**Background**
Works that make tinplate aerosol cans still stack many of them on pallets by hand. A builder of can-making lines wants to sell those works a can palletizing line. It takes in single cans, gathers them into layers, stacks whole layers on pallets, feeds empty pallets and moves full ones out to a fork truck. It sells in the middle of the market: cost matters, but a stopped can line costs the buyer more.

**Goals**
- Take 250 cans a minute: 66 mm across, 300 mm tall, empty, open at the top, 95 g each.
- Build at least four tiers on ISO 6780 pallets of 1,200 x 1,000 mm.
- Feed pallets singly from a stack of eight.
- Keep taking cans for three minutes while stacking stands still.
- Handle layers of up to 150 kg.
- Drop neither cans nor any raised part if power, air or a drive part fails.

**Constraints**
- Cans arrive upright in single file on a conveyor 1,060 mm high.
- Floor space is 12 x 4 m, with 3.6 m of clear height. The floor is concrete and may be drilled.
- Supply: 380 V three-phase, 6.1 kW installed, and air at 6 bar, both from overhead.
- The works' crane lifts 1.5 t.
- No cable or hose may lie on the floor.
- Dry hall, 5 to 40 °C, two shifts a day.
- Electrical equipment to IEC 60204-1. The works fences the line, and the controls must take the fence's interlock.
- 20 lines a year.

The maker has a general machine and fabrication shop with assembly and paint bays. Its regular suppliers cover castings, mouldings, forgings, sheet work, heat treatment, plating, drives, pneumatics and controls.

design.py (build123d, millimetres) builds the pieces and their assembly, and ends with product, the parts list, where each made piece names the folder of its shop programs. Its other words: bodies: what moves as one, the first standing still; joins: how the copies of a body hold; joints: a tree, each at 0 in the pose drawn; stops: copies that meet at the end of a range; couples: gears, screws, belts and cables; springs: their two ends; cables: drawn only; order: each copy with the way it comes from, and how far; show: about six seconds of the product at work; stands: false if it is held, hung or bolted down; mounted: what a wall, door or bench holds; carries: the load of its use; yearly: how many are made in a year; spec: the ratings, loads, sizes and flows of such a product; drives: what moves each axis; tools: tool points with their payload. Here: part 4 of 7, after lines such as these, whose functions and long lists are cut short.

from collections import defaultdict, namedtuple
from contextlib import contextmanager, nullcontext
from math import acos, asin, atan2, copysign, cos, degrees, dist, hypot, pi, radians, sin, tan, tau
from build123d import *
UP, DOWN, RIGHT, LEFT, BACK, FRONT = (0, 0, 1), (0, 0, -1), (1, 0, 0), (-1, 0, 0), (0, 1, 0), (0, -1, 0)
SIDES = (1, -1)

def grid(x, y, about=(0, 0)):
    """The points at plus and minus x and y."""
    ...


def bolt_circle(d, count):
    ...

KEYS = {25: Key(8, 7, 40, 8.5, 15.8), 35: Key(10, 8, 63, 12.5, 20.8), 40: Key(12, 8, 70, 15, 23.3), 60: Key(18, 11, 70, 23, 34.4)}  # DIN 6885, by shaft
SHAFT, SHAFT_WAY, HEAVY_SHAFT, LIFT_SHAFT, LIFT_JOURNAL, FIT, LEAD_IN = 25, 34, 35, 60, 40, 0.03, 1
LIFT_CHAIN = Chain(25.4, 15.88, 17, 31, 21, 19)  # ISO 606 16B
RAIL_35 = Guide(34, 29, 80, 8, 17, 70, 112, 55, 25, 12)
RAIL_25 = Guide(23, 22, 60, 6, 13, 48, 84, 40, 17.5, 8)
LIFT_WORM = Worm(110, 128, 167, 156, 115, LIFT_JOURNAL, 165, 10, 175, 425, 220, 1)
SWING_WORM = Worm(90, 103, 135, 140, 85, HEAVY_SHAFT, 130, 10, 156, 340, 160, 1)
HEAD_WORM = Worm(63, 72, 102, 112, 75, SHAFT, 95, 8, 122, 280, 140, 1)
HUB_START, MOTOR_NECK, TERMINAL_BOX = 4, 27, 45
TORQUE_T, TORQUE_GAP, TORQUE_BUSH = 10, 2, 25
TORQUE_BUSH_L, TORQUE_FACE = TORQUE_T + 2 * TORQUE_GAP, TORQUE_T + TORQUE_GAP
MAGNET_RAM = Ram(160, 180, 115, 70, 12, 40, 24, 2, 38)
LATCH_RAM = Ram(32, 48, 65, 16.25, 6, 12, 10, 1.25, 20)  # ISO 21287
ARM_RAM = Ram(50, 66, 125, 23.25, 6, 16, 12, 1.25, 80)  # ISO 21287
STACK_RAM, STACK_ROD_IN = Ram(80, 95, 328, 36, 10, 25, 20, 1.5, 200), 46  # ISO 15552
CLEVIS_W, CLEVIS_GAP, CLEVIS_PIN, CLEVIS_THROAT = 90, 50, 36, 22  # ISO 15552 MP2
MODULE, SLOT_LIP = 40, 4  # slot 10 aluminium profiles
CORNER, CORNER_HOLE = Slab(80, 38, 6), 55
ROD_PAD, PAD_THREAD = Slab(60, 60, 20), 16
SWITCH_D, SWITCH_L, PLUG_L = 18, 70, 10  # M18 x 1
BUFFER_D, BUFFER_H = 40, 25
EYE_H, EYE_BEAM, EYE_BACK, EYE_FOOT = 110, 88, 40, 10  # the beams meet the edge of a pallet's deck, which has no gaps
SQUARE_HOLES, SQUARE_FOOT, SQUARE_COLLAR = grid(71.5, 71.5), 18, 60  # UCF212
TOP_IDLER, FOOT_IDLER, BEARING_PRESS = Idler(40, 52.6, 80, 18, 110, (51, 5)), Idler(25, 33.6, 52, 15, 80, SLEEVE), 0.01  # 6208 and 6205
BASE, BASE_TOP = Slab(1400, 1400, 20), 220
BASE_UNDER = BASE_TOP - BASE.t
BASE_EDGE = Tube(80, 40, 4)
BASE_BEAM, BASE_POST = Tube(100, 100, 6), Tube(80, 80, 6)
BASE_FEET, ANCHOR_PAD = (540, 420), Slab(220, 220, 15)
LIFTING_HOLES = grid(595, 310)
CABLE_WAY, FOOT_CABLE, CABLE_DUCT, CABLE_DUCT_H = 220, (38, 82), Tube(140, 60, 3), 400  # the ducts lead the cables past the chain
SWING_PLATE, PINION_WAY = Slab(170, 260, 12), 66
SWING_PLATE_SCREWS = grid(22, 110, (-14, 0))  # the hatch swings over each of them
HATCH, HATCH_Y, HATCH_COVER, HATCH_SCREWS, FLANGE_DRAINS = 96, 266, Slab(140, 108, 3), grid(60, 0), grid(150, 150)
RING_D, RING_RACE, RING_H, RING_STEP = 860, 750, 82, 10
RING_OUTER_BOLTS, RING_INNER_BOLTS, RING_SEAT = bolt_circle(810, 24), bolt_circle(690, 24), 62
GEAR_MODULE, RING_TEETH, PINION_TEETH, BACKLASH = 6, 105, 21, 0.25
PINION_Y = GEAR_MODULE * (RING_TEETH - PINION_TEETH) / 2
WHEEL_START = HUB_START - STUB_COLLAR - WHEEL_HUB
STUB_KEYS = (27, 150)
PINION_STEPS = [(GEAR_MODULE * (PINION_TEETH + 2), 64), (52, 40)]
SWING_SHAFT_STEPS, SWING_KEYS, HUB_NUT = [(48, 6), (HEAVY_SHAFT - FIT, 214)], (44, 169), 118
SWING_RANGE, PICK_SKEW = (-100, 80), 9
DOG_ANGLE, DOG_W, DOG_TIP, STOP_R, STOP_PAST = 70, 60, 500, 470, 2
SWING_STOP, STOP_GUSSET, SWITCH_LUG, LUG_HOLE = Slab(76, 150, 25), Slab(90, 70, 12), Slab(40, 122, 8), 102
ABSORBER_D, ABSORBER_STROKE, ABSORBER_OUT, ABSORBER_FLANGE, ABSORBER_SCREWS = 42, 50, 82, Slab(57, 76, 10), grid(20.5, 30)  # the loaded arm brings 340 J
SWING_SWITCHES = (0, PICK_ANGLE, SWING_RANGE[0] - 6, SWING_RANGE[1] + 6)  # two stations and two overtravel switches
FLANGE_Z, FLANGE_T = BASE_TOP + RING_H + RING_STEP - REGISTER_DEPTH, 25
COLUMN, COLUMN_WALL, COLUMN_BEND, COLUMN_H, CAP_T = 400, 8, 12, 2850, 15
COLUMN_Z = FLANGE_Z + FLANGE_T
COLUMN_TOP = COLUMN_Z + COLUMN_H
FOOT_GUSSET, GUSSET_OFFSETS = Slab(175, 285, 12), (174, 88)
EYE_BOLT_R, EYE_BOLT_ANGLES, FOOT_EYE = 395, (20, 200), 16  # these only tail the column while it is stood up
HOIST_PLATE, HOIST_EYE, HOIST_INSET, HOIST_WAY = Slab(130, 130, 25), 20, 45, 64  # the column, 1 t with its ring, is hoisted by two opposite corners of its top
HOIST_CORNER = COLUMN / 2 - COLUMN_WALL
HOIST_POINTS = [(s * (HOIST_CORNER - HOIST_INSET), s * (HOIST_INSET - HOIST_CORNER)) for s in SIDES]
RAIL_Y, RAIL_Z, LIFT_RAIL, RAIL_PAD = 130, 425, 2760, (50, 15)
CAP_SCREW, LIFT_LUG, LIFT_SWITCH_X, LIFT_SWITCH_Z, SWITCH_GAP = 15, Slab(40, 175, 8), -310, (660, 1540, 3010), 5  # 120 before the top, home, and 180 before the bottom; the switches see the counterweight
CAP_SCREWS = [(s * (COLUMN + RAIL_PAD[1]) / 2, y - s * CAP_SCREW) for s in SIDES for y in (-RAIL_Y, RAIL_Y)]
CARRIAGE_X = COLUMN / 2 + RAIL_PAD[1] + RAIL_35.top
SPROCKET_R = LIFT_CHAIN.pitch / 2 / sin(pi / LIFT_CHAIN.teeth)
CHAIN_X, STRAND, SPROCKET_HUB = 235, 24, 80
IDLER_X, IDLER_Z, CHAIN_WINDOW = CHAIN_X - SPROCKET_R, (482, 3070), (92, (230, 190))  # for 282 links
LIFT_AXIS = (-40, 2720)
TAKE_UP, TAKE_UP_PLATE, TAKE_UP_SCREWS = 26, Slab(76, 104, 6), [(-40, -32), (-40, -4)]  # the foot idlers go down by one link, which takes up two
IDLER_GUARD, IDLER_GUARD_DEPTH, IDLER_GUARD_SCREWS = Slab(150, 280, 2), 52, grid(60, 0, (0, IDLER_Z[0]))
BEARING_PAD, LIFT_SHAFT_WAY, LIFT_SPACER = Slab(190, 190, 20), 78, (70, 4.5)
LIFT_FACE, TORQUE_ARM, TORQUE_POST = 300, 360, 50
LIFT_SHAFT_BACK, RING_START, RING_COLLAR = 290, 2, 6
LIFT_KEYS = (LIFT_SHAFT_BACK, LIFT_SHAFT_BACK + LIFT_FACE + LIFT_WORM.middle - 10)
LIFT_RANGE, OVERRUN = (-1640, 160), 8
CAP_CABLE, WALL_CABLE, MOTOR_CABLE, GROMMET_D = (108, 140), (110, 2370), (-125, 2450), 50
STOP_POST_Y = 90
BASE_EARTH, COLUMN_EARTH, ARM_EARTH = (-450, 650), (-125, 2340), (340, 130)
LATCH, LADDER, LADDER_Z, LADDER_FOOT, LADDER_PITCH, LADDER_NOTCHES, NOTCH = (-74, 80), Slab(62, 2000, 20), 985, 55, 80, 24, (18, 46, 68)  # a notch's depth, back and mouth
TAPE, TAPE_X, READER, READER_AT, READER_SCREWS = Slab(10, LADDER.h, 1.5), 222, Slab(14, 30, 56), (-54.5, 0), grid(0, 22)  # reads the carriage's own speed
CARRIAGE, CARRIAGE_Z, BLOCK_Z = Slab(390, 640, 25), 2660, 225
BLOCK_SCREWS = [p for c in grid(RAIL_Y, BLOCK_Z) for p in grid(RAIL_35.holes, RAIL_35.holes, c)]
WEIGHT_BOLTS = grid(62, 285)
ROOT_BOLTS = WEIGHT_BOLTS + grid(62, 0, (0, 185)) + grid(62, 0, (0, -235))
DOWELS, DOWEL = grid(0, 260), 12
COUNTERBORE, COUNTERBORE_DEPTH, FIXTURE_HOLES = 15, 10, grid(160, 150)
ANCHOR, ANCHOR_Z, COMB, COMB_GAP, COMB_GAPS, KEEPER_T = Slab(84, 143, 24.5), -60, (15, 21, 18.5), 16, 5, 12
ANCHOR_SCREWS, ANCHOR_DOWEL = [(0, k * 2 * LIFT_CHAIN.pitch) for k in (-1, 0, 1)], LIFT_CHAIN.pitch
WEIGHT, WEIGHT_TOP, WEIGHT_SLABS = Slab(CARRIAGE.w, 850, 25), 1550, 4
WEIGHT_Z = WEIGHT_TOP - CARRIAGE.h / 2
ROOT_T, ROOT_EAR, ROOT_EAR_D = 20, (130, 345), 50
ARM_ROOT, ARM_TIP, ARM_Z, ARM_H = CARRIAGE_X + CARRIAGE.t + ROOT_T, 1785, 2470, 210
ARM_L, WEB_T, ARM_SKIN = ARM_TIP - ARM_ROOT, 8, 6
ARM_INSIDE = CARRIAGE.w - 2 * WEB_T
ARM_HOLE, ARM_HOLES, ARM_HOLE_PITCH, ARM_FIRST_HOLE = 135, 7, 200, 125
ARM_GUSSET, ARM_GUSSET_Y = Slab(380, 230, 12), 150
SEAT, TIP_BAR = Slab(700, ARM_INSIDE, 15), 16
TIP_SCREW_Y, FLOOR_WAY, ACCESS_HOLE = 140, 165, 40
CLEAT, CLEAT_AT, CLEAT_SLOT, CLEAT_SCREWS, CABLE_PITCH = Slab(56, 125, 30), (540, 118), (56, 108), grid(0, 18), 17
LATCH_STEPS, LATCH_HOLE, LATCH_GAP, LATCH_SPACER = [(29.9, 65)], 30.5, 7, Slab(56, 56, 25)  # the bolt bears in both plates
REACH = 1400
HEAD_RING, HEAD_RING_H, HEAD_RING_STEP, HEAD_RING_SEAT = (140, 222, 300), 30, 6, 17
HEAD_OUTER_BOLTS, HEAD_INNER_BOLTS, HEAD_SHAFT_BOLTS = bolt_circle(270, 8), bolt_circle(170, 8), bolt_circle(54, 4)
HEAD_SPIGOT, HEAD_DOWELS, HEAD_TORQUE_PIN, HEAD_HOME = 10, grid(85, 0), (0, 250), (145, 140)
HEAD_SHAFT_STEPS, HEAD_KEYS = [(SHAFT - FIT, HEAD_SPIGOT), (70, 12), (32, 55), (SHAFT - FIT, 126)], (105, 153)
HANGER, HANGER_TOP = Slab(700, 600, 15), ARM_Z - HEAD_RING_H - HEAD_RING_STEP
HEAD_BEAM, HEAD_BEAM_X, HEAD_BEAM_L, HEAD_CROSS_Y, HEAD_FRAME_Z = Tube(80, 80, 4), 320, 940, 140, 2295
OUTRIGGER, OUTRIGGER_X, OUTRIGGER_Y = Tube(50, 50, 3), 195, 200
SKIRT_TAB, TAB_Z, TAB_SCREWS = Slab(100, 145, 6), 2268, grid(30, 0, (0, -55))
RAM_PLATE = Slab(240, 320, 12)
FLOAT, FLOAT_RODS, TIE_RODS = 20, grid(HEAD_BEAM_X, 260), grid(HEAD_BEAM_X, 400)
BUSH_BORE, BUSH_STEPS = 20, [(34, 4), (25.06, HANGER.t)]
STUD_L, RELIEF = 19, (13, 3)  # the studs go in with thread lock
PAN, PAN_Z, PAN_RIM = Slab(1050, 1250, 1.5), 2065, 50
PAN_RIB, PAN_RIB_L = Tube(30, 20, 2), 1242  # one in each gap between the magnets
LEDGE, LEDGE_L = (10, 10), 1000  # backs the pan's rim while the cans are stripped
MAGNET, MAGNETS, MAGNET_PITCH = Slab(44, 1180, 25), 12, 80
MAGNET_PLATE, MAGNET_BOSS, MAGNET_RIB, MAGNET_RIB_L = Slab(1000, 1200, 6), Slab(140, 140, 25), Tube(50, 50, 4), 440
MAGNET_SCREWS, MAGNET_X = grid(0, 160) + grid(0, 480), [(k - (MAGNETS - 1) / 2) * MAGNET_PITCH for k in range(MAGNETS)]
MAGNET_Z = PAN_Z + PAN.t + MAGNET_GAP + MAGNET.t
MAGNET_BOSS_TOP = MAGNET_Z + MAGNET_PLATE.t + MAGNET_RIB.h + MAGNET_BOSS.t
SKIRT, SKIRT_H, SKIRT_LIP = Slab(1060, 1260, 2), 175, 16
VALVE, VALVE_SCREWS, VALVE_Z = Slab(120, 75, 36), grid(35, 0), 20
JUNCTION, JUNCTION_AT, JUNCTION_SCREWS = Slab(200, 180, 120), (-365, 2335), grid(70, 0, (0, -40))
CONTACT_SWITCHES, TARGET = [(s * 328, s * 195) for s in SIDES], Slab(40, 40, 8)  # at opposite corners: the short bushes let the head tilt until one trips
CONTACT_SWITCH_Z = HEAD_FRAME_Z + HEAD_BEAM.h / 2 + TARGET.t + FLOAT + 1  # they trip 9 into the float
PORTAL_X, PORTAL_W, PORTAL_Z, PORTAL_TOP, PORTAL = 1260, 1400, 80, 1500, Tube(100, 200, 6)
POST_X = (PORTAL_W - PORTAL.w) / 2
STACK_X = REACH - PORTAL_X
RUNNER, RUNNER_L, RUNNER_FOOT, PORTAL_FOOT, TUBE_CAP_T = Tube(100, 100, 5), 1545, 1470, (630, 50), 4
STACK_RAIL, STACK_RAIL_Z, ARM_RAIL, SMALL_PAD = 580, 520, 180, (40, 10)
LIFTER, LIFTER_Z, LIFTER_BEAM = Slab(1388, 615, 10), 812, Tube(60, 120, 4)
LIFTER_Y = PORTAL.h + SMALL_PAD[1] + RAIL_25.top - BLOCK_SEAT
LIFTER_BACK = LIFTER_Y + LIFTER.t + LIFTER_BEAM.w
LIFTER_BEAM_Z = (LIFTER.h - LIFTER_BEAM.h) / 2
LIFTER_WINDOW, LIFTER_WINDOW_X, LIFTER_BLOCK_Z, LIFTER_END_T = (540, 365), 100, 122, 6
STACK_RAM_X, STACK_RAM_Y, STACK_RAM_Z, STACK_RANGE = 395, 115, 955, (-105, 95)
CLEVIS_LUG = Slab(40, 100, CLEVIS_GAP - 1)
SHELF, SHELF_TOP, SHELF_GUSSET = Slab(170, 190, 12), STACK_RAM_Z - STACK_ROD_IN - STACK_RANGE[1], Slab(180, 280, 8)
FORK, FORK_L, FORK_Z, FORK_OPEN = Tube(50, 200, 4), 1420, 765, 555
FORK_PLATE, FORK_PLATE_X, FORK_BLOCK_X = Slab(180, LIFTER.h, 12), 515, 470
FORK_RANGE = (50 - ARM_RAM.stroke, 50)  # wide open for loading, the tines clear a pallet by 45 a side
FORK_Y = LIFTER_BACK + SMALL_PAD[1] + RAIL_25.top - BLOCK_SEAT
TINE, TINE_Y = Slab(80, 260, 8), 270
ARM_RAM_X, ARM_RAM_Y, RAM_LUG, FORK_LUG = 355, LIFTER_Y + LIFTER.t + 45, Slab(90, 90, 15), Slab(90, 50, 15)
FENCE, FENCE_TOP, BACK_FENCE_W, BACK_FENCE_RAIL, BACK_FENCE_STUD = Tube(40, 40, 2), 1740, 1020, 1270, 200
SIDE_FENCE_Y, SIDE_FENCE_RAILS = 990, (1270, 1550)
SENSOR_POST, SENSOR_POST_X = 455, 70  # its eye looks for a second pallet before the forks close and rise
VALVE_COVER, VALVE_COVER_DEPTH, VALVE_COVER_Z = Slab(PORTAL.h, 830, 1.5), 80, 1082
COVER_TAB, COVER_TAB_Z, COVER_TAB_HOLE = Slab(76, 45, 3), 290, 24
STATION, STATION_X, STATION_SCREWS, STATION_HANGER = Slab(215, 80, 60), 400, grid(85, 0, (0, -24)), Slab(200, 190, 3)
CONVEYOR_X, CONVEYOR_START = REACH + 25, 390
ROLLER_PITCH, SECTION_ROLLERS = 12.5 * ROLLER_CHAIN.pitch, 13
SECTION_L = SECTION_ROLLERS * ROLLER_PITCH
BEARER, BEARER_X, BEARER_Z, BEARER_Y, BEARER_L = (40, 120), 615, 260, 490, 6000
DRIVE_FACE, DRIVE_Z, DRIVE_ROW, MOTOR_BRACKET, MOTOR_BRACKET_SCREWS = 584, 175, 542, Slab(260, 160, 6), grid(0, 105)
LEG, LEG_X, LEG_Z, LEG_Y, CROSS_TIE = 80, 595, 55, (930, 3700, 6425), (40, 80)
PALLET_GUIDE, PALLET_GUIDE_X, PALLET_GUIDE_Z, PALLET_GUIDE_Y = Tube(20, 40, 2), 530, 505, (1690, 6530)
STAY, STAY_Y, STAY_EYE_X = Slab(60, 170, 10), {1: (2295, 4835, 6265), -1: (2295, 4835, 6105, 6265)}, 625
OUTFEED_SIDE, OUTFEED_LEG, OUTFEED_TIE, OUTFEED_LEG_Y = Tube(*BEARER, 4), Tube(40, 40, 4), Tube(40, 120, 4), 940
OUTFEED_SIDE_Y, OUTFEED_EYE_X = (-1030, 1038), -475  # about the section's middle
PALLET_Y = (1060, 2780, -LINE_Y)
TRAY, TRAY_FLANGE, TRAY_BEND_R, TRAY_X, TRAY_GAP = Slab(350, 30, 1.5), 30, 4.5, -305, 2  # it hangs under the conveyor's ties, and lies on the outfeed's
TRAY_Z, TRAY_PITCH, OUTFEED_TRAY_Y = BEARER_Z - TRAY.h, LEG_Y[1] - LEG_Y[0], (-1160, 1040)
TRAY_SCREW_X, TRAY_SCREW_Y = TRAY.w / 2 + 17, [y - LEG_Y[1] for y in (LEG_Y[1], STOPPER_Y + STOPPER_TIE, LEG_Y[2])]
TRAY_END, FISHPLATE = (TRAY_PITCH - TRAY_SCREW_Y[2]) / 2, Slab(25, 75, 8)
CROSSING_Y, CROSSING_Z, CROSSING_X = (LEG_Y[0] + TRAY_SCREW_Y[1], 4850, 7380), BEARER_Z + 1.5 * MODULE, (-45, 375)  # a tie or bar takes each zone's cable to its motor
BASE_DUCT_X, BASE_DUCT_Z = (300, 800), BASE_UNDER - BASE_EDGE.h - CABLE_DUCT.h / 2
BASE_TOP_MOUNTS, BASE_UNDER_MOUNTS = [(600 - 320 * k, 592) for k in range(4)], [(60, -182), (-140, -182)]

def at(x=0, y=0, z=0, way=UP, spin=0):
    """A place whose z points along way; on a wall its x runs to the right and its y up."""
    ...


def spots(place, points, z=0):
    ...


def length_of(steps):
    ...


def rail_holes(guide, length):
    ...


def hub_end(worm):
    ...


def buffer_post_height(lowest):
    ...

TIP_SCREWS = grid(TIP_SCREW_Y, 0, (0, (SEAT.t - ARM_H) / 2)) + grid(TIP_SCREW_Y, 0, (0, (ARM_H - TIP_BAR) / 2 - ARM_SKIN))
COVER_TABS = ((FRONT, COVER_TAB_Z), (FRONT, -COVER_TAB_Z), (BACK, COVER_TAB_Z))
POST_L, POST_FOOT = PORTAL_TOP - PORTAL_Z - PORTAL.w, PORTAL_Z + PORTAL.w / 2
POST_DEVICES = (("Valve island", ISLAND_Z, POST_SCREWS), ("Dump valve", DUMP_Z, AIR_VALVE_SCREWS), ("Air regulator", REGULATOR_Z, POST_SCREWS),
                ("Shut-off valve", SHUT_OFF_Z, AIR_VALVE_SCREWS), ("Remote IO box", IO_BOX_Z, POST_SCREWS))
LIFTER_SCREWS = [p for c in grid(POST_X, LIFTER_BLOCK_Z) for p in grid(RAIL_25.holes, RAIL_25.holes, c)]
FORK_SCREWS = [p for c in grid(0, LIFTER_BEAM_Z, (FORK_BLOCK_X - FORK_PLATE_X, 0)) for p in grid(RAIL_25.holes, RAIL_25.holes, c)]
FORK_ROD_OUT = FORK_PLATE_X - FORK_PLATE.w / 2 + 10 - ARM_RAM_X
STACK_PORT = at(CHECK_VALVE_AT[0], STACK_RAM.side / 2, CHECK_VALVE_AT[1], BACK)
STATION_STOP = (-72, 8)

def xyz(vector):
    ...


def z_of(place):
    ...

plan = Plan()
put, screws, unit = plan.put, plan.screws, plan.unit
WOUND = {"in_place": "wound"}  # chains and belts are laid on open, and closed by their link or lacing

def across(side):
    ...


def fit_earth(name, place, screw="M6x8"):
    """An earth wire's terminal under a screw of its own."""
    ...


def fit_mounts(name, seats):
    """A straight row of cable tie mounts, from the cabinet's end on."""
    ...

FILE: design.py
def fit_keys(shaft, places, piece="Key", d=SHAFT):
    put(piece, *[shaft * Pos(KEYS[d].floor, 0, z) for z in places], way=Plane(shaft).x_dir, travel=20, together=True)


def fit_stub(motor, worm, wheel, body):
    """The stub shaft in a reducer's hub, with its sprocket."""
    shaft, out = motor * Pos(0, 0, WHEEL_START + 1), -z_of(motor)
    with plan.on(body):
        with plan.aside(body + " shaft", out, 200):
            put("Drive stub", shaft)
            fit_keys(shaft, STUB_KEYS)
            name = put(wheel, motor * Pos(0, 0, WHEEL_START), way=out)
            plan.end_washer(motor * at(z=WHEEL_START, way=DOWN))
        plan.end_washer(motor * at(z=hub_end(worm)))
    return name


def fit_floating_drive(kind, motor, worm, pin, body):
    """A gearmotor with its torque arm and the arm's bush."""
    names = unit(kind + " gearmotor", kind + " gearmotor hub", motor, body)
    arm = put(kind + " torque arm", motor * Pos(0, 0, -TORQUE_T), way=-z_of(motor))
    screws(f"M{worm.screw}x25", motor * at(z=-TORQUE_T, way=DOWN), bolt_circle(worm.pcd, 4), kind="Countersunk screw")
    put("Torque bush", motor * Pos(*pin, -TORQUE_FACE), travel=30, press=arm)
    return names


SWING_MOTOR = at(0, PINION_Y, BASE_UNDER - SWING_PLATE.t, DOWN, -90)


def build_base():
    with plan.aside("base"):
        top = put("Base plate", at(z=BASE_UNDER))
        edge = (BASE.w - BASE_EDGE.w) / 2 - 6
        edges = [Rot(0, 0, 90 * k) * at(8 - BASE.w / 2, edge, BASE_UNDER - BASE_EDGE.h / 2, RIGHT) for k in range(1, 5)]
        put("Short base edge", edges[0], way=DOWN, weld=top)
        rim = put("Base edge", *edges[1:], way=DOWN, weld=top)
        put("Base cable duct", at(BASE_DUCT_X[0], 0, BASE_DUCT_Z, RIGHT), way=DOWN, weld=rim[1:2])
        for s in SIDES:
            beam = put("Base beam", at(BASE_EDGE.w + 8 - BASE.w / 2, s * BASE_FEET[1], BASE_UNDER - BASE_BEAM.h / 2, RIGHT), way=DOWN, weld=top)
            for x, y in grid(BASE_FEET[0], 0, (0, s * BASE_FEET[1])):
                post = put("Base post", at(x, y, ANCHOR_PAD.t), way=DOWN, weld=beam)
                plan.mounted += put("Anchor pad", at(x, y, spin=0 if x > 0 else 180), way=DOWN, weld=post)
        square = STOP_PAST + degrees(ABSORBER_STROKE / 2 / STOP_R)  # the dog lies square on the plunger at half its stroke
        stops = [Rot(0, 0, DOG_ANGLE + end - way[1] * square) * at(STOP_R, -way[1] * (DOG_W / 2 + ABSORBER_OUT - ABSORBER_STROKE / 2), BASE_TOP + LUG_HOLE, way) for end, way in zip(SWING_RANGE, (BACK, FRONT))]
        switches = [Rot(0, 0, DOG_ANGLE + angle) * at(DOG_TIP + SWITCH_GAP, 0, BASE_TOP + LUG_HOLE, RIGHT) for angle in SWING_SWITCHES]
        for stop in stops:
            upright = put("Swing stop", stop * Pos(0, SWING_STOP.h / 2 - LUG_HOLE, -SWING_STOP.t), way=UP, weld=top)
            put("Stop gusset", stop * Pos(0, -LUG_HOLE, -SWING_STOP.t) * Rot(0, 90, 0), way=UP, weld=top + upright)
        put("Swing switch lug", *[p * Pos(0, 0, SWITCH_L / 2) for p in switches], way=UP, weld=top)
        for stop in stops:
            put("Shock absorber", stop, travel=120)
            screws("M8x25", stop, ABSORBER_SCREWS, ABSORBER_FLANGE.t)
        put("Proximity switch", *switches)
        screws("M20x20", at(z=BASE_TOP), LIFTING_HOLES[:2], kind="Bolt")
        fit_earth("base", at(*BASE_EARTH, BASE_TOP, spin=-90), "M6x12")
        fit_mounts("base top", spots(at(z=BASE_TOP), BASE_TOP_MOUNTS))
        fit_mounts("under the base", [at(*p, BASE_UNDER, DOWN) for p in BASE_UNDER_MOUNTS])
    ring = unit("Slewing ring outer race", "Slewing ring gear race", at(z=BASE_TOP), "column")
    screws("M16x80", at(z=BASE_TOP + RING_SEAT), RING_OUTER_BOLTS)
    with plan.aside("swing drive", how={"path": [[0, 0, -10], [-900, 0, 0]]}):
        motor = unit("Swing gearmotor", "Swing gearmotor hub", SWING_MOTOR, "swing pinion")
        put("Swing motor plate", SWING_MOTOR * Pos(0, 0, -SWING_PLATE.t), way=UP)
        screws("M10x25", at(0, PINION_Y, BASE_UNDER), bolt_circle(SWING_WORM.pcd, 4), kind="Countersunk screw")
    screws("M12x35", at(0, PINION_Y, BASE_TOP, spin=90), SWING_PLATE_SCREWS)
    with plan.on("swing pinion"):
        wheel = SWING_MOTOR * Pos(0, 0, HUB_START - length_of(PINION_STEPS))
        shaft = wheel * Pos(0, 0, -SWING_SHAFT_STEPS[0][1])
        pinion = put("Swing pinion", wheel, way=UP)
        with plan.aside("swing shaft"):
            put("Swing shaft", shaft)
            fit_keys(shaft, SWING_KEYS, "Heavy key", HEAVY_SHAFT)
        put("Draw screw, thread lock", shaft * at(way=DOWN))
    plan.joint("swing", "hinge", at(z=BASE_TOP + RING_H / 2), moves="column", range=SWING_RANGE)
    plan.joint("swing pinion", "hinge", at(0, PINION_Y, SWING_MOTOR.position.Z - SWING_WORM.middle))
    plan.couple("swing pinion", "swing", pinion + ring[1:], ratio=RING_TEETH / PINION_TEETH)
    plan.drive("swing", motor, 680, 1100, 42, True)


LIFT_MOTOR = at(LIFT_AXIS[0], -LIFT_FACE, LIFT_AXIS[1], FRONT)
LIFT_RAILS = [at(s * COLUMN / 2, y, RAIL_Z, across(s)) for s in SIDES for y in (-RAIL_Y, RAIL_Y)]
LIFT_BEARINGS = [at(LIFT_AXIS[0], way[1] * (COLUMN / 2 + BEARING_PAD.t), LIFT_AXIS[1], way) for way in (FRONT, BACK)]
CARRIAGE_FACE, WEIGHT_FACE = at(CARRIAGE_X, 0, CARRIAGE_Z, RIGHT), at(-CARRIAGE_X, 0, WEIGHT_Z, LEFT)
CHAIN_RATIO = radians(SPROCKET_R)  # mm of chain for each degree


def build_column():
    stop_x = CARRIAGE_X + CARRIAGE.t
    with plan.aside("column weldment"):
        flange = put("Foot flange", at(z=FLANGE_Z))
        put("Cable duct", *spots(at(z=COLUMN_Z), grid(0, FOOT_CABLE[1])), weld=flange)
        front = put("Column front", at(z=COLUMN_Z), way=RIGHT, weld=flange)
        back = put("Column back", at(z=COLUMN_Z, spin=180), way=LEFT, weld=flange + front)

        def half(place):
            return front if place.position.X > 0 else back

        for rail in LIFT_RAILS:
            for name in ("Lower rail pad", "Lift rail pad"):
                put(name, rail * at(z=RAIL_PAD[1] / 2, way=BACK), way=z_of(rail), weld=half(rail))
        for place in [Rot(0, 0, 90 * k) * at(COLUMN / 2, s * GUSSET_OFFSETS[k % 2], COLUMN_Z, FRONT) for k in range(4) for s in SIDES]:
            put("Foot gusset", place, way=Plane(place).x_dir, weld=flange + half(place))
        for place in [at(s * HOIST_CORNER, -s * HOIST_CORNER, COLUMN_TOP - HOIST_PLATE.t / 2, spin=90 * s) for s in SIDES]:
            put("Hoist plate", place, weld=half(place))  # a 6 mm fillet below; the seam above is ground flush
        put("Latch ladder", at(COLUMN / 2, LATCH[0], LADDER_Z, FRONT), way=RIGHT, weld=front)
        put("Bearing pad", *[p * Pos(0, 0, -BEARING_PAD.t) for p in LIFT_BEARINGS], weld=back)
        put("Torque post", at(LIFT_AXIS[0], -COLUMN / 2, LIFT_AXIS[1] - TORQUE_ARM, FRONT), weld=back)
        put("Lift switch lug", *[at(LIFT_SWITCH_X, COLUMN / 2, z, BACK, -90) for z in LIFT_SWITCH_Z], weld=back)
        put("Carriage stop post", at(stop_x, STOP_POST_Y, COLUMN_Z), weld=flange)
        put("Weight stop post", at(-stop_x - BUFFER_D / 2, STOP_POST_Y, COLUMN_Z), weld=flange)
        put("Grommet", *spots(at(z=FLANGE_Z, way=DOWN), grid(*FOOT_CABLE)), together=True, press=flange)
    put("Screw M16x50", *spots(at(z=COLUMN_Z), RING_INNER_BOLTS), travel=120)
    put("Eye bolt", *[Rot(0, 0, angle) * at(EYE_BOLT_R, 0, COLUMN_Z) for angle in EYE_BOLT_ANGLES], travel=35, together=True)
    put("Hatch cover", at(0, HATCH_Y, COLUMN_Z))
    screws("M6x12", at(0, HATCH_Y, COLUMN_Z), HATCH_SCREWS, HATCH_COVER.t)
    put("Magnetic tape", at(TAPE_X, LATCH[0] + LADDER.t / 2, LADDER_Z + LADDER.h / 2, BACK), travel=20, glue=["Latch ladder-1"])
    put("Buffer", at(stop_x, STOP_POST_Y, COLUMN_Z + buffer_post_height(CARRIAGE_Z - CARRIAGE.h / 2 + LIFT_RANGE[0])),
        at(-stop_x - BUFFER_D / 2, STOP_POST_Y, COLUMN_Z + buffer_post_height(WEIGHT_TOP - WEIGHT.h - LIFT_RANGE[1])))
    put("Proximity switch", *[at(LIFT_SWITCH_X, CARRIAGE.w / 2 + SWITCH_GAP, z, BACK) for z in LIFT_SWITCH_Z], together=True)

    shaft, middle = (at(LIFT_AXIS[0], y, LIFT_AXIS[1], FRONT) for y in (LIFT_SHAFT_BACK, 0))
    with plan.on("lift shaft"):
        sprocket = put("Lift sprocket", middle, way=UP, travel=600)
        with plan.aside("lift shaft", FRONT, 600):
            put("Lift shaft", shaft)
            fit_keys(shaft, LIFT_KEYS[:1], "Sprocket key", LIFT_SHAFT)
        plan.set_screw(middle, LIFT_SHAFT, 0)
    for place in LIFT_BEARINGS:
        put("Lift shaft spacer", at(LIFT_AXIS[0], 0, LIFT_AXIS[1], xyz(z_of(place))) * Pos(0, 0, SPROCKET_HUB / 2), travel=500, body="lift shaft")
        unit("Lift bearing housing", "Lift bearing ring", place, "lift shaft", travel=350)
        screws("M16x35", place, SQUARE_HOLES, SQUARE_FOOT)
        plan.set_screw(place, LIFT_SHAFT, SQUARE_COLLAR, "lift shaft")
    with plan.on("lift shaft"):
        fit_keys(shaft, LIFT_KEYS[1:], "Lift key", LIFT_JOURNAL)
    with plan.aside("lift drive", FRONT):
        motor = unit("Lift gearmotor", "Lift gearmotor hub", LIFT_MOTOR, "lift shaft")
        put("Torque arm", LIFT_MOTOR * Pos(0, 0, -TORQUE_T), way=BACK)
        screws("M10x25", LIFT_MOTOR * at(z=-TORQUE_T, way=DOWN), bolt_circle(LIFT_WORM.pcd, 4))
    screws("M16x50", LIFT_MOTOR, [(0, -TORQUE_ARM)])
    with plan.on("lift shaft"):
        plan.end_washer(LIFT_MOTOR * at(z=hub_end(LIFT_WORM)), "Lift washer")
    plan.joint("lift", "slide", at(CARRIAGE_X, 0, CARRIAGE_Z), moves="carriage", range=LIFT_RANGE)
    plan.joint("lift shaft", "hinge", middle)
    plan.joint("counterweight", "slide", at(-CARRIAGE_X, 0, WEIGHT_Z), range=[-LIFT_RANGE[1], -LIFT_RANGE[0]])
    plan.couple("lift shaft", "lift", sprocket + ["Chain anchor-1"], belt="Lift chain-1", ratio=-1 / CHAIN_RATIO)
    plan.couple("counterweight", "lift shaft", ["Chain anchor-2"] + sprocket, belt="Lift chain-1", ratio=CHAIN_RATIO)
    plan.drive("lift", motor, 4500, 7500, 380, True)

    for k, place in enumerate([at(s * IDLER_X, 0, z, FRONT) for z in IDLER_Z for s in SIDES], 1):
        body, (kind, idler) = f"idler {k}", ("Top", TOP_IDLER) if k > 2 else ("Foot", FOOT_IDLER)
        spacers = [place * at(z=way[2] * SPROCKET_HUB / 2, way=way) for way in (UP, DOWN)]
        if idler is TOP_IDLER:
            put("Top idler spacer", *spacers, how={"path": [[-place.position.X, 0, 0], [0, 0, 250]]})
        with plan.aside(body, across(place.position.X)), plan.on(body):
            wheel = put(kind + " idler sprocket", place)
            for way in (UP, DOWN):
                rings = unit(kind + " idler bearing outer ring", kind + " idler bearing inner ring", place * at(z=way[2] * (SPROCKET_HUB / 2 - idler.width), way=way), "column")
                plan.pair("press", rings, wheel)
                if way == UP:
                    put(kind + " idler sleeve", place * at(z=SPROCKET_HUB / 2 - idler.width, way=DOWN), body="column")
        put(kind + " idler axle", place * Pos(0, 0, -COLUMN / 2), travel=450)
        if idler is FOOT_IDLER:
            put("Foot idler spacer", *spacers)
        for end in [at(place.position.X, way[1] * COLUMN / 2, place.position.Z, way) for way in (FRONT, BACK)]:
            if idler is TOP_IDLER:
                plan.end_washer(end, "Lift washer")
            else:
                take_up = at(*(end * Pos(0, 0, TAKE_UP_PLATE.t / 2)).position, FRONT if end.position.X > 0 else BACK)
                put("Chain take-up plate", take_up, way=z_of(end), travel=20)
                plan.end_screws(end * Pos(0, 0, TAKE_UP_PLATE.t))
                screws("M8x16", end, [(x * z_of(end).dot(z_of(take_up)), z) for x, z in TAKE_UP_SCREWS], TAKE_UP_PLATE.t)
        plan.joint(body, "hinge", place)
        plan.couple(body, "lift shaft", wheel + sprocket, belt="Lift chain-1", crossed=True)

    for rail in LIFT_RAILS:
        seat = rail * Pos(0, 0, RAIL_PAD[1])
        body, height = ("carriage", CARRIAGE_Z) if rail.position.X > 0 else ("counterweight", WEIGHT_Z)
        put("Lift rail", seat, travel=40)
        screws("M8x30", seat, rail_holes(RAIL_35, LIFT_RAIL), RAIL_35.seat)
        put("Lift block", *spots(seat, grid(0, BLOCK_Z, (0, height - RAIL_Z))), way=UP, travel=COLUMN_H, body=body)
    put("Column cap", at(z=COLUMN_TOP))
    screws("M8x30", at(z=COLUMN_TOP + CAP_T), CAP_SCREWS)
    screws("M20x20", at(z=COLUMN_TOP), HOIST_POINTS, kind="Bolt")  # they plug the hoist plates' threads, sunk in the cap
    put("Cable gland", at(*CAP_CABLE, COLUMN_TOP + CAP_T), press=["Column cap-1"])
    put("Cable gland", *[at(WALL_CABLE[0], way[1] * COLUMN / 2, WALL_CABLE[1], way) for way in (FRONT, BACK)], press=front)
    put("Cable gland", at(MOTOR_CABLE[0], -COLUMN / 2, MOTOR_CABLE[1], FRONT), how={"path": [[0, -30, 0], [-200, 0, 0]]}, press=back)
    for face, body in ((CARRIAGE_FACE, "carriage"), (WEIGHT_FACE, "counterweight")):
        put("Chain keeper", face * at(0, ANCHOR_Z, -ANCHOR.t - LIFT_CHAIN.plate, DOWN), way=z_of(face), body=body)
    put("Lift chain", at(way=FRONT), how=WOUND)
    for s in SIDES:
        wall = at(s * COLUMN / 2, way=across(s))
        put("Idler guard standoff", *spots(wall, IDLER_GUARD_SCREWS), travel=10, together=True)
        put("Idler guard", at(s * COLUMN / 2, 0, COLUMN_Z, spin=90 - 90 * s), how={"path": [[0, 0, 365], [s * 200, 0, 0]]})
        screws("M6x60", wall, IDLER_GUARD_SCREWS, IDLER_GUARD_DEPTH + IDLER_GUARD.t)
    fit_earth("column", at(COLUMN_EARTH[0], -COLUMN / 2, COLUMN_EARTH[1], FRONT, 90), "M6x10")


def fit_carriage(face):
    put("Chain anchor", face * at(0, ANCHOR_Z, 0, DOWN), way=z_of(face))
    with plan.aside("carriage plate", RIGHT) if face is CARRIAGE_FACE else nullcontext():
        carrier = put("Carriage plate", face)
        if face is CARRIAGE_FACE:
            put("Carriage encoder", face * at(*READER_AT, way=DOWN))
            screws("M4x12", face * at(*READER_AT, way=DOWN), READER_SCREWS, 6)
    put("Dowel", face * Pos(0, ANCHOR_Z + ANCHOR_DOWEL, -20), travel=60, press=carrier)
    screws("M8x25", face, BLOCK_SCREWS, CARRIAGE.t - COUNTERBORE_DEPTH)
    screws("M8x70", face * Pos(0, ANCHOR_Z), ANCHOR_SCREWS, CARRIAGE.t - COUNTERBORE_DEPTH)


def build_counterweight():
    face = WEIGHT_FACE
    fit_carriage(face)
    put("Counterweight slab", *[face * Pos(0, (CARRIAGE.h - WEIGHT.h) / 2, CARRIAGE.t + k * WEIGHT.t) for k in range(WEIGHT_SLABS)])
    screws("M20x120", face, WEIGHT_BOLTS, CARRIAGE.t + WEIGHT_SLABS * WEIGHT.t, "Bolt")


HEAD_MOTOR = at(REACH, 0, ARM_Z + SEAT.t + TORQUE_FACE, spin=-90)


def build_arm():
    face, middle = CARRIAGE_FACE, (ARM_ROOT + ARM_TIP) / 2
    fit_carriage(face)
    put("Dowel", *spots(face, DOWELS, 2), together=True, press=["Carriage plate-1"])
    with plan.aside("arm weldment", RIGHT):
        root = put("Arm root plate", face * Pos(0, 0, CARRIAGE.t))
        webs = put("Arm web", *[at(middle, y, ARM_Z + ARM_H / 2, FRONT) for y in (-ARM_INSIDE / 2, CARRIAGE.w / 2)], way=RIGHT, weld=root)
        floor = put("Arm floor", at(middle - SEAT.w / 2, 0, ARM_Z), way=DOWN, weld=root + webs)
        put("Head seat", at(REACH, 0, ARM_Z), way=DOWN, weld=webs)
        put("Arm tip bar", at(ARM_TIP - TIP_BAR / 2, ARM_INSIDE / 2, ARM_Z + ARM_H - ARM_SKIN - TIP_BAR / 2, FRONT), way=UP, weld=webs)
        top = put("Arm top", at(middle, 0, ARM_Z + ARM_H - ARM_SKIN), weld=root + webs)
        put("Arm gusset", *[at(ARM_ROOT, s * ARM_GUSSET_Y, ARM_Z + ARM_H, FRONT) for s in SIDES], way=RIGHT, weld=root + top)
    screws("M20x45", face, ROOT_BOLTS, CARRIAGE.t + ROOT_T)
    put("Grommet", at(ARM_ROOT + ARM_FIRST_HOLE, LATCH[0], ARM_Z + ARM_H), press=top)

    inside = at(middle - SEAT.w / 2, 0, ARM_Z + ARM_SKIN)
    from_the_tip = {"path": [[0, 0, SEAT.t + 5], [ARM_L, 0, 0]]}
    for cleat in spots(at(CLEAT_AT[0], 0, ARM_Z + ARM_SKIN), grid(0, CLEAT_AT[1])):
        put("Cable clamp", cleat, how=from_the_tip)
        screws("M6x20", cleat * at(z=-ARM_SKIN, way=DOWN), CLEAT_SCREWS)
    put("Large grommet", inside * Pos(FLOOR_WAY, 0), how=from_the_tip, press=floor)
    fit_earth("arm", inside * Pos(*ARM_EARTH))

    latch = face * Pos(*LATCH, CARRIAGE.t + ROOT_T + LATCH_SPACER.t)
    put("Fall latch spacer", latch * Pos(0, 0, -LATCH_SPACER.t), travel=50)
    with plan.aside("fall latch", RIGHT, 150):
        cylinder = unit("Fall latch cylinder", "Fall latch piston rod", latch, "fall latch")
        put("Fall latch bolt", latch * Pos(0, 0, -LATCH_GAP - length_of(LATCH_STEPS)), way=LEFT, body="fall latch")
    screws("M6x100", latch, grid(LATCH_RAM.holes, LATCH_RAM.holes), LATCH_RAM.length)
    plan.joint("fall latch", "slide", latch * at(way=DOWN), range=[0, LATCH_RAM.stroke])
    plan.drive("fall latch", cylinder, 350, 410, 700)  # air draws the bolt back; vented at the port, the cylinder's spring shoots it

    shaft = at(REACH, 0, HANGER_TOP - HEAD_SPIGOT, spin=-90)
    under = at(REACH, 0, ARM_Z, DOWN)
    with plan.aside("head drive", RIGHT, 800):
        motor = fit_floating_drive("Head", HEAD_MOTOR, HEAD_WORM, HEAD_TORQUE_PIN, "hanger")
    screws("M8x25", HEAD_MOTOR, [HEAD_TORQUE_PIN], TORQUE_GAP)
    put("Proximity switch", at(REACH) * at(*HEAD_HOME, HANGER_TOP + TARGET.t + SWITCH_GAP), way=DOWN)
    with plan.on("hanger"):
        with plan.aside("head shaft", DOWN):
            put("Head shaft", shaft)
            fit_keys(shaft, HEAD_KEYS)
        plan.end_washer(HEAD_MOTOR * at(z=hub_end(HEAD_WORM)))
    unit("Head bearing outer race", "Head bearing inner race", under, "hanger")
    screws("M12x30", under, HEAD_OUTER_BOLTS, HEAD_RING_SEAT)
    tip = at(ARM_TIP, 0, ARM_Z + ARM_H / 2, RIGHT)
    put("Arm end cover", tip)
    screws("M6x16", tip, TIP_SCREWS, ARM_SKIN)
    plan.joint("head turn", "hinge", at(REACH, 0, HANGER_TOP + HEAD_RING_H / 2), moves="hanger", range=[-90, 90])
    plan.drive("head turn", motor, 85, 115, 84, True)  # the clutch slips at the peak torque, which the worm wheel is rated for


NEAR_TAB = at(OUTRIGGER_X, -SKIRT.h / 2, TAB_Z, FRONT)
JUNCTION_PLACE = at(-HEAD_BEAM_X - HEAD_BEAM.w / 2, *JUNCTION_AT, LEFT)

def build_head():
    hanger_under, frame_top, frame_under = HANGER_TOP - HANGER.t, HEAD_FRAME_Z + HEAD_BEAM.h / 2, HEAD_FRAME_Z - HEAD_BEAM.h / 2
    with plan.on("hanger"):
        with plan.aside("hanger", DOWN):
            hanger = put("Hanger plate", at(z=hanger_under))
            put("Switch target", at(*HEAD_HOME, HANGER_TOP), weld=hanger)
        put("Dowel", *spots(at(z=hanger_under), HEAD_DOWELS), way=DOWN, together=True, press=hanger)
        screws("M12x30", at(z=hanger_under, way=DOWN), HEAD_INNER_BOLTS)
        screws("M8x25", at(z=hanger_under, way=DOWN), HEAD_SHAFT_BOLTS)
        bushes = put("Guide bush", *spots(at(z=hanger_under - BUSH_STEPS[0][1]), FLOAT_RODS), way=DOWN, together=True, press=hanger)
        put("Proximity switch", *spots(at(z=CONTACT_SWITCH_Z), CONTACT_SWITCHES), way=DOWN, together=True)
        plan.joint("float", "slide", at(z=HEAD_FRAME_Z), moves="head", range=[0, FLOAT])
    with plan.aside("head", DOWN):
        beams = put("Head beam", *[at(s * HEAD_BEAM_X, HEAD_BEAM_L / 2, HEAD_FRAME_Z, FRONT) for s in SIDES], way=UP)
        crosses = put("Head cross beam", *[at(HEAD_BEAM.w / 2 - HEAD_BEAM_X, s * HEAD_CROSS_Y, HEAD_FRAME_Z, RIGHT) for s in SIDES], way=UP, weld=beams)
        put("Cylinder plate", at(z=frame_under, way=DOWN), weld=crosses)
        plan.pair("weld", put("Switch target", *spots(at(z=frame_top), CONTACT_SWITCHES)), beams)
        tabs = []
        for s, beam, cross in zip(SIDES, beams, crosses):
            x, along = s * HEAD_BEAM_X, (0, s, 0)
            put("Head beam cap", *[at(x, way[1] * HEAD_BEAM_L / 2, HEAD_FRAME_Z, way) for way in (FRONT, BACK)], weld=[beam])
            put("Rod pad", *[at(*p, frame_top) for p in FLOAT_RODS if p[0] == x], *[at(*p, frame_under, DOWN) for p in TIE_RODS if p[0] == x], weld=[beam])
            riggers = [("Long outrigger", cross, (k * OUTRIGGER_X, s * (HEAD_CROSS_Y + HEAD_BEAM.w / 2)), (k * OUTRIGGER_X, s * SKIRT.h / 2), along) for k in SIDES]
            riggers += [("Short outrigger", beam, (x + s * HEAD_BEAM.w / 2, s * OUTRIGGER_Y), (s * SKIRT.w / 2, s * OUTRIGGER_Y), across(s))]
            for piece, parent, start, end, way in riggers:
                tabs.append(at(*end, TAB_Z, way))
                put("Skirt tab", tabs[-1], weld=put(piece, at(*start, HEAD_FRAME_Z, way), weld=[parent]))
        cylinder = unit("Magnet cylinder", "Magnet piston rod", at(z=frame_under), "magnet")
        screws("M12x30", at(z=frame_under, way=DOWN), grid(MAGNET_RAM.holes, MAGNET_RAM.holes), RAM_PLATE.t)
        rods = put("Float rod", *spots(at(z=frame_top + ROD_PAD.t - STUD_L), FLOAT_RODS), together=True)
        springs = put("Float spring", *spots(at(z=frame_top + ROD_PAD.t), FLOAT_RODS), together=True)
        put("Tie rod", *spots(at(z=frame_under - ROD_PAD.t + STUD_L, way=DOWN), TIE_RODS), together=True)
        put("Magnet rod nut", at(z=MAGNET_BOSS_TOP), way=DOWN, body="magnet")
        with plan.aside("magnet", DOWN), plan.on("magnet"):
            back = put("Magnet plate", at(z=MAGNET_Z))
            ribs = put("Magnet rib", *[at(45 * way[0], 45 * way[1], MAGNET_Z + MAGNET_PLATE.t + MAGNET_RIB.h / 2, way) for way in (RIGHT, BACK, LEFT, FRONT)], way=UP, weld=back)
            put("Magnet boss", at(z=MAGNET_BOSS_TOP - MAGNET_BOSS.t), weld=ribs)
            put("Guide bush", *spots(at(z=MAGNET_Z - BUSH_STEPS[0][1]), TIE_RODS), way=DOWN, together=True, press=back)
            put("Magnet rail", *[at(x, 0, MAGNET_Z, DOWN) for x in MAGNET_X], together=True)
            screws("M6x16", at(z=MAGNET_Z + MAGNET_PLATE.t), [(x, y) for x in MAGNET_X for _, y in MAGNET_SCREWS])
        with plan.aside("skirt", DOWN):
            fronts = put("Skirt front", *[Rot(0, 0, a) * at(SKIRT.h / 2, 0, PAN_Z, FRONT) for a in (90, 270)], way=UP)
            ledge = at(SKIRT.h / 2 - SKIRT.t - LEDGE[0] / 2, LEDGE_L / 2, PAN_Z + PAN_RIM + 1 + LEDGE[1] / 2, FRONT)
            plan.pair("weld", put("Skirt ledge", *[Rot(0, 0, a) * ledge for a in (90, 270)], way=DOWN), fronts)
            sides = put("Skirt side", *[Rot(0, 0, a) * at(SKIRT.w / 2, 0, PAN_Z, FRONT) for a in (0, 180)], way=DOWN, weld=fronts)
            for tab, sheet in zip(tabs, (fronts[0], fronts[0], sides[0], fronts[1], fronts[1], sides[1])):
                put("Clinch nut", *[p * at(way=DOWN) for p in spots(tab, TAB_SCREWS, -SKIRT.t)], together=True, press=[sheet])
        for tab in tabs:
            screws("M6x12", tab, TAB_SCREWS, SKIRT_TAB.t)
        with plan.aside("pan", DOWN):
            pan = put("Stripper pan", at(z=PAN_Z))
            for x in [(k - MAGNETS / 2) * MAGNET_PITCH for k in range(1, MAGNETS)]:
                put("Pan tie rib" if abs(x) == HEAD_BEAM_X else "Pan rib", at(x, PAN_RIB_L / 2, PAN_Z + PAN.t + PAN_RIB.h / 2, FRONT), way=UP, weld=pan)
        plan.end_screws(*spots(at(z=PAN_Z + PAN.t + PAN_RIB.h - PAN_RIB.wall, way=DOWN), TIE_RODS))
        put("Head valve", NEAR_TAB * Pos(0, VALVE_Z, SKIRT_TAB.t))
        screws("M6x12", NEAR_TAB * Pos(0, VALVE_Z - 25), VALVE_SCREWS, SKIRT_TAB.t + 6)
        put("Head junction box", JUNCTION_PLACE)
        screws("M4x12", JUNCTION_PLACE, JUNCTION_SCREWS, 6)
    washers = [plan.end_washer(p) for p in spots(at(z=HANGER_TOP), FLOAT_RODS)]
    plan.stops += [{"joint": "float", "at": 0, "between": washers[0] + hanger}, {"joint": "float", "at": FLOAT, "between": [rods[0], bushes[0]]}]
    plan.springs += [{"copy": name, "from": ["head", plan.point(at(*p, frame_top + ROD_PAD.t))], "to": ["hanger", plan.point(at(*p, hanger_under - BUSH_STEPS[0][1]))]} for name, p in zip(springs, FLOAT_RODS)]
    plan.joint("magnet", "slide", at(z=frame_under), range=[0, MAGNET_RAM.stroke])
    plan.drive("magnet", cylinder, 10300, 11300, 80)


def build_portal():
    y, z = PORTAL.h / 2, PORTAL_TOP - PORTAL.w / 2
    with plan.aside("portal"):
        sill = put("Portal sill", at(-POST_X, y, POST_FOOT, RIGHT, -90))
        posts = put("Right portal post", at(POST_X, y, POST_FOOT), weld=sill) + put("Left portal post", at(-POST_X, y, POST_FOOT, spin=180), weld=sill)
        beam = put("Portal beam", at(-POST_X, y, z, RIGHT, 90), way=UP, weld=posts)
        runners = put("Portal runner", *[at(s * POST_X, PORTAL.h, POST_FOOT, BACK) for s in SIDES], weld=sill)
        plan.pair("weld", runners, posts)
        put("Runner tie", at(RUNNER.w / 2 - POST_X, PORTAL.h + RUNNER_FOOT, POST_FOOT, RIGHT), way=UP, weld=runners)
        plan.pair("weld", put("Runner cap", *[at(s * POST_X, PORTAL.h + RUNNER_L, POST_FOOT, BACK) for s in SIDES]), runners)
        plan.pair("weld", put("Stack rail pad", *[at(s * POST_X, PORTAL.h + SMALL_PAD[1] / 2, STACK_RAIL_Z) for s in SIDES], way=BACK), posts)
        put("Clevis lug", *[at(s * STACK_RAM_X - CLEVIS_LUG.t / 2, STACK_RAM_Y, PORTAL_TOP - PORTAL.w - CLEVIS_LUG.h / 2, RIGHT) for s in SIDES], way=DOWN, weld=beam)
        feet = [(s * PORTAL_FOOT[0], PORTAL_FOOT[1]) for s in SIDES] + [(s * POST_X, PORTAL.h + RUNNER_FOOT) for s in SIDES]
        plan.pair("weld", put("Portal foot pad", *[at(*p, PORTAL_Z, DOWN) for p in feet]), sill * 2 + runners)
        plan.feet(feet)
    for piece, height, points in POST_DEVICES:
        put(piece, at(PORTAL_W / 2, y, height, RIGHT))
        screws("M6x12", at(PORTAL_W / 2, y, height, RIGHT), points, 6)
    with plan.aside("valve cover", RIGHT):
        cover = put("Valve cover", at(PORTAL_W / 2 + VALVE_COVER_DEPTH, y, VALVE_COVER_Z, LEFT))
        tabs = [at(PORTAL_W / 2, y + way[1] * y, VALVE_COVER_Z + rise, way, 90 + 90 * way[1]) for way, rise in COVER_TABS]
        put("Cover tab", *tabs, weld=cover)
    for tab in tabs:
        screws("M6x12", tab, [(-COVER_TAB_HOLE, 0)], COVER_TAB.t)
    station = at(STATION_X, -STATION_HANGER.t, z, FRONT)
    put("Station hanger", at(STATION_X, 0, z))
    put("Button station", station)
    screws("M6x16", station, STATION_SCREWS, 6)
    put("Stop button", station * Pos(*STATION_STOP, STATION.t))
    foot = at(SENSOR_POST_X, y, PORTAL_Z + PORTAL.w, spin=180)
    bracket = foot * Pos(MODULE / 2, 0)
    plan.rivet_nuts([bracket * at(CORNER_HOLE)], sill)
    put("Sensor post", foot)
    plan.slot_mount("Corner bracket", bracket, [bracket * at(0, 0, CORNER_HOLE, RIGHT, 90)], way=LEFT)
    screws("M8x16", bracket * at(CORNER_HOLE), z=CORNER.t)
    fit_eye(at(SENSOR_POST_X, y, PORTAL_Z + PORTAL.w + SENSOR_POST, spin=-90), "M8x25", "Diffuse eye")


def fit_eye(place, screw, piece="Photo eye"):
    put(piece, place)
    screws(screw, place, z=EYE_FOOT)


FORK_RAILS = {s: [at(STACK_X + s * (FORK_BLOCK_X - sum(FORK_RANGE) / 2) - ARM_RAIL / 2, LIFTER_BACK, LIFTER_Z + k * LIFTER_BEAM_Z, BACK, 90) for k in SIDES] for s in SIDES}


def build_lifter():
    for s in SIDES:
        seat, ram = at(s * POST_X, PORTAL.h + SMALL_PAD[1], STACK_RAIL_Z, BACK), at(s * STACK_RAM_X, STACK_RAM_Y, STACK_RAM_Z)
        put("Stack rail", seat)
        screws("M6x20", seat, rail_holes(RAIL_25, STACK_RAIL), RAIL_25.seat)
        put("Dispenser block", *spots(seat, grid(0, LIFTER_BLOCK_Z, (0, LIFTER_Z - STACK_RAIL_Z))), way=UP, travel=STACK_RAIL, body="lifter")
        cylinder = unit("Stack cylinder", "Stack piston rod", ram, "lifter", DOWN, 100)
        screws("M16x120", ram * at(CLEVIS_W / 2, 0, STACK_RAM.length + CLEVIS_PIN, RIGHT))
        put("Lock nut M16", ram * at(-CLEVIS_W / 2, 0, STACK_RAM.length + CLEVIS_PIN, LEFT), travel=40)
        put("Check valve", ram * STACK_PORT, travel=60)
    plan.joint("stack lift", "slide", at(0, LIFTER_Y, LIFTER_Z), moves="lifter", range=STACK_RANGE)
    plan.drive("stack lift", cylinder, 2 * 2700, 2 * 2700, 100, True)  # both cylinders pull, on one valve; the brake is their pilot check valves

    plan.body, y = "lifter", LIFTER_BACK - LIFTER_BEAM.w / 2
    with plan.aside("lifter", how={"path": [[0, 0, -45], [0, 400, 0]]}):
        face = put("Lifter plate", at(0, LIFTER_Y + LIFTER.t, LIFTER_Z, FRONT))
        beams = put("Lifter beam", *[at(-LIFTER.w / 2, y, LIFTER_Z + s * LIFTER_BEAM_Z, RIGHT) for s in SIDES], way=BACK, weld=face)
        for s in SIDES:
            put("Lifter end", at(s * LIFTER.w / 2, (LIFTER_Y + LIFTER_BACK) / 2, LIFTER_Z, across(s)), weld=face + beams)
            shelf = put("Lifter shelf", at(s * STACK_RAM_X, LIFTER_Y - SHELF.h / 2, SHELF_TOP - SHELF.t), weld=face)
            put("Shelf gusset", at(s * (STACK_RAM_X - SHELF.w / 2 + 15), LIFTER_Y, SHELF_TOP, LEFT), way=FRONT, weld=shelf + face)
            put("Cylinder lug", at(STACK_X + s * ARM_RAM_X, ARM_RAM_Y, LIFTER_Z, across(s)), way=BACK, weld=face)
            plan.pair("weld", put("Fork rail pad", *[p * at(z=SMALL_PAD[1] / 2, way=BACK) for p in FORK_RAILS[s]], way=BACK), beams)
        posts = put("Back fence post", *spots(at(STACK_X, y, LIFTER_Z + LIFTER.h / 2), grid((BACK_FENCE_W - FENCE.w) / 2, 0)), weld=beams[:1])
        low = put("Fence rail", at(STACK_X - BACK_FENCE_W / 2 + FENCE.w, y, BACK_FENCE_RAIL, RIGHT), way=BACK, weld=posts)
        posts += put("Back fence stud", at(STACK_X + BACK_FENCE_STUD, y, BACK_FENCE_RAIL + FENCE.h / 2), weld=low)
        put("Fence top rail", at(STACK_X - BACK_FENCE_W / 2, y, FENCE_TOP - FENCE.h / 2, RIGHT), way=UP, weld=posts)
    screws("M6x16", at(0, LIFTER_Y + LIFTER.t, LIFTER_Z, BACK), LIFTER_SCREWS)
    put("Lock nut M20", *spots(at(0, STACK_RAM_Y, SHELF_TOP - SHELF.t, DOWN), grid(STACK_RAM_X, 0)), travel=50, together=True)


def build_forks():
    for s, body in zip(SIDES, ("near fork", "far fork")):
        x, root = STACK_X + s * (FORK_OPEN + FORK.w / 2), at(STACK_X + s * FORK_PLATE_X, FORK_Y + FORK_PLATE.t, LIFTER_Z, FRONT, 90 - 90 * s)
        for seat in [p * Pos(0, 0, SMALL_PAD[1]) for p in FORK_RAILS[s]]:
            put("Fork rail", seat)
            screws("M6x20", seat, rail_holes(RAIL_25, ARM_RAIL), RAIL_25.seat)
            put("Dispenser block", seat * Pos(0, (ARM_RAIL + s * sum(FORK_RANGE)) / 2), way=across(s), body=body)
        with plan.on(body):
            with plan.aside(body, BACK):
                back = put("Fork plate", root)
                arm = put("Fork arm", at(x, FORK_Y + FORK_PLATE.t, FORK_Z, BACK), weld=back)
                put("Fork cap", at(x, FORK_Y + FORK_PLATE.t + FORK_L, FORK_Z, BACK), weld=arm)
                put("Fork tine", *spots(at(STACK_X + s * FORK_OPEN, PALLET_Y[0], FORK_Z - FORK.h / 2, DOWN), grid(0, TINE_Y)), weld=arm)
                put("Fork lug", at(STACK_X + s * (ARM_RAM_X + FORK_ROD_OUT), FORK_Y - FORK_LUG.w / 2, LIFTER_Z, across(s), 90 - 90 * s), way=FRONT, weld=back)
                if s < 0:
                    posts = put("Side fence post", *spots(at(x, SIDE_FENCE_Y, FORK_Z + FORK.h / 2), grid(0, (BACK_FENCE_W - FENCE.w) / 2)), weld=arm)
                    put("Fence rail", *[at(x, SIDE_FENCE_Y - BACK_FENCE_W / 2 + FENCE.w, z, BACK) for z in SIDE_FENCE_RAILS], way=LEFT, weld=posts)
                    put("Fence top rail", at(x, SIDE_FENCE_Y - BACK_FENCE_W / 2, FENCE_TOP - FENCE.h / 2, BACK), way=UP, weld=posts)
            screws("M6x18", root * at(way=DOWN), FORK_SCREWS)
        ram = at(STACK_X + s * ARM_RAM_X, ARM_RAM_Y, LIFTER_Z, across(-s))
        cylinder = unit("Fork cylinder", "Fork piston rod", ram, body, travel=150)
        screws("M6x140", ram, grid(ARM_RAM.holes, ARM_RAM.holes), ARM_RAM.length)
        plan.joint(body, "slide", ram, range=FORK_RANGE)
        plan.drive(body, cylinder, 960, 1050, 100)


def roller_y(k):
    return CONVEYOR_START + (k + 0.5) * ROLLER_PITCH


def zone_motor(k):
    return at(DRIVE_FACE, roller_y(k), DRIVE_Z, RIGHT, 90)


OUTFEED_STOP_Y = CONVEYOR_START + 3.5 * SECTION_L + OUTFEED_SIDE_Y[1] + OUTFEED_LEG.h / 2
OUTFEED_EYE, WAITING_EYE = at(OUTFEED_EYE_X, OUTFEED_STOP_Y - OUTFEED_LEG.w / 2 + 1, PALLET_GUIDE_Z - OUTFEED_LEG.h / 2, BACK), at(-STAY_EYE_X, STAY_Y[-1][0], PALLET_GUIDE_Z, spin=180)


def crossing_seats(y):
    return [at(x, y + MODULE / 2, CROSSING_Z, BACK) for x in CROSSING_X]


def fit_conveyor_trays():
    """Two like lengths hang under the ties; fishplates carry the end of the first."""
    def seats(*ties):
        return [at(TRAY_X + s * TRAY_SCREW_X, y, BEARER_Z, DOWN) for y in ties for s in SIDES]

    splice = at(TRAY_X, LEG_Y[1] - TRAY_END, BEARER_Z)
    with plan.in_slots(seats(LEG_Y[1]), "M8x20", TRAY.t + FISHPLATE.t):
        with plan.in_slots(seats(*[LEG_Y[1] + y for y in TRAY_SCREW_Y[1:]]), "M8x12", TRAY.t):
            put("Conveyor cable tray", at(TRAY_X, LEG_Y[1], TRAY_Z), way=DOWN)
        put("Tray fishplate", *spots(splice, grid(TRAY_SCREW_X, 0), -TRAY.t - FISHPLATE.t), way=DOWN)
    with plan.in_slots(seats(LEG_Y[0], CROSSING_Y[0]), "M8x12", TRAY.t):
        put("Conveyor cable tray", at(TRAY_X, LEG_Y[0], TRAY_Z), how={"path": [[0, -FISHPLATE.h, 0], [0, 0, -250]]})
    screws("M8x12", splice, grid(TRAY_SCREW_X, 0, (0, -TRAY_END)))
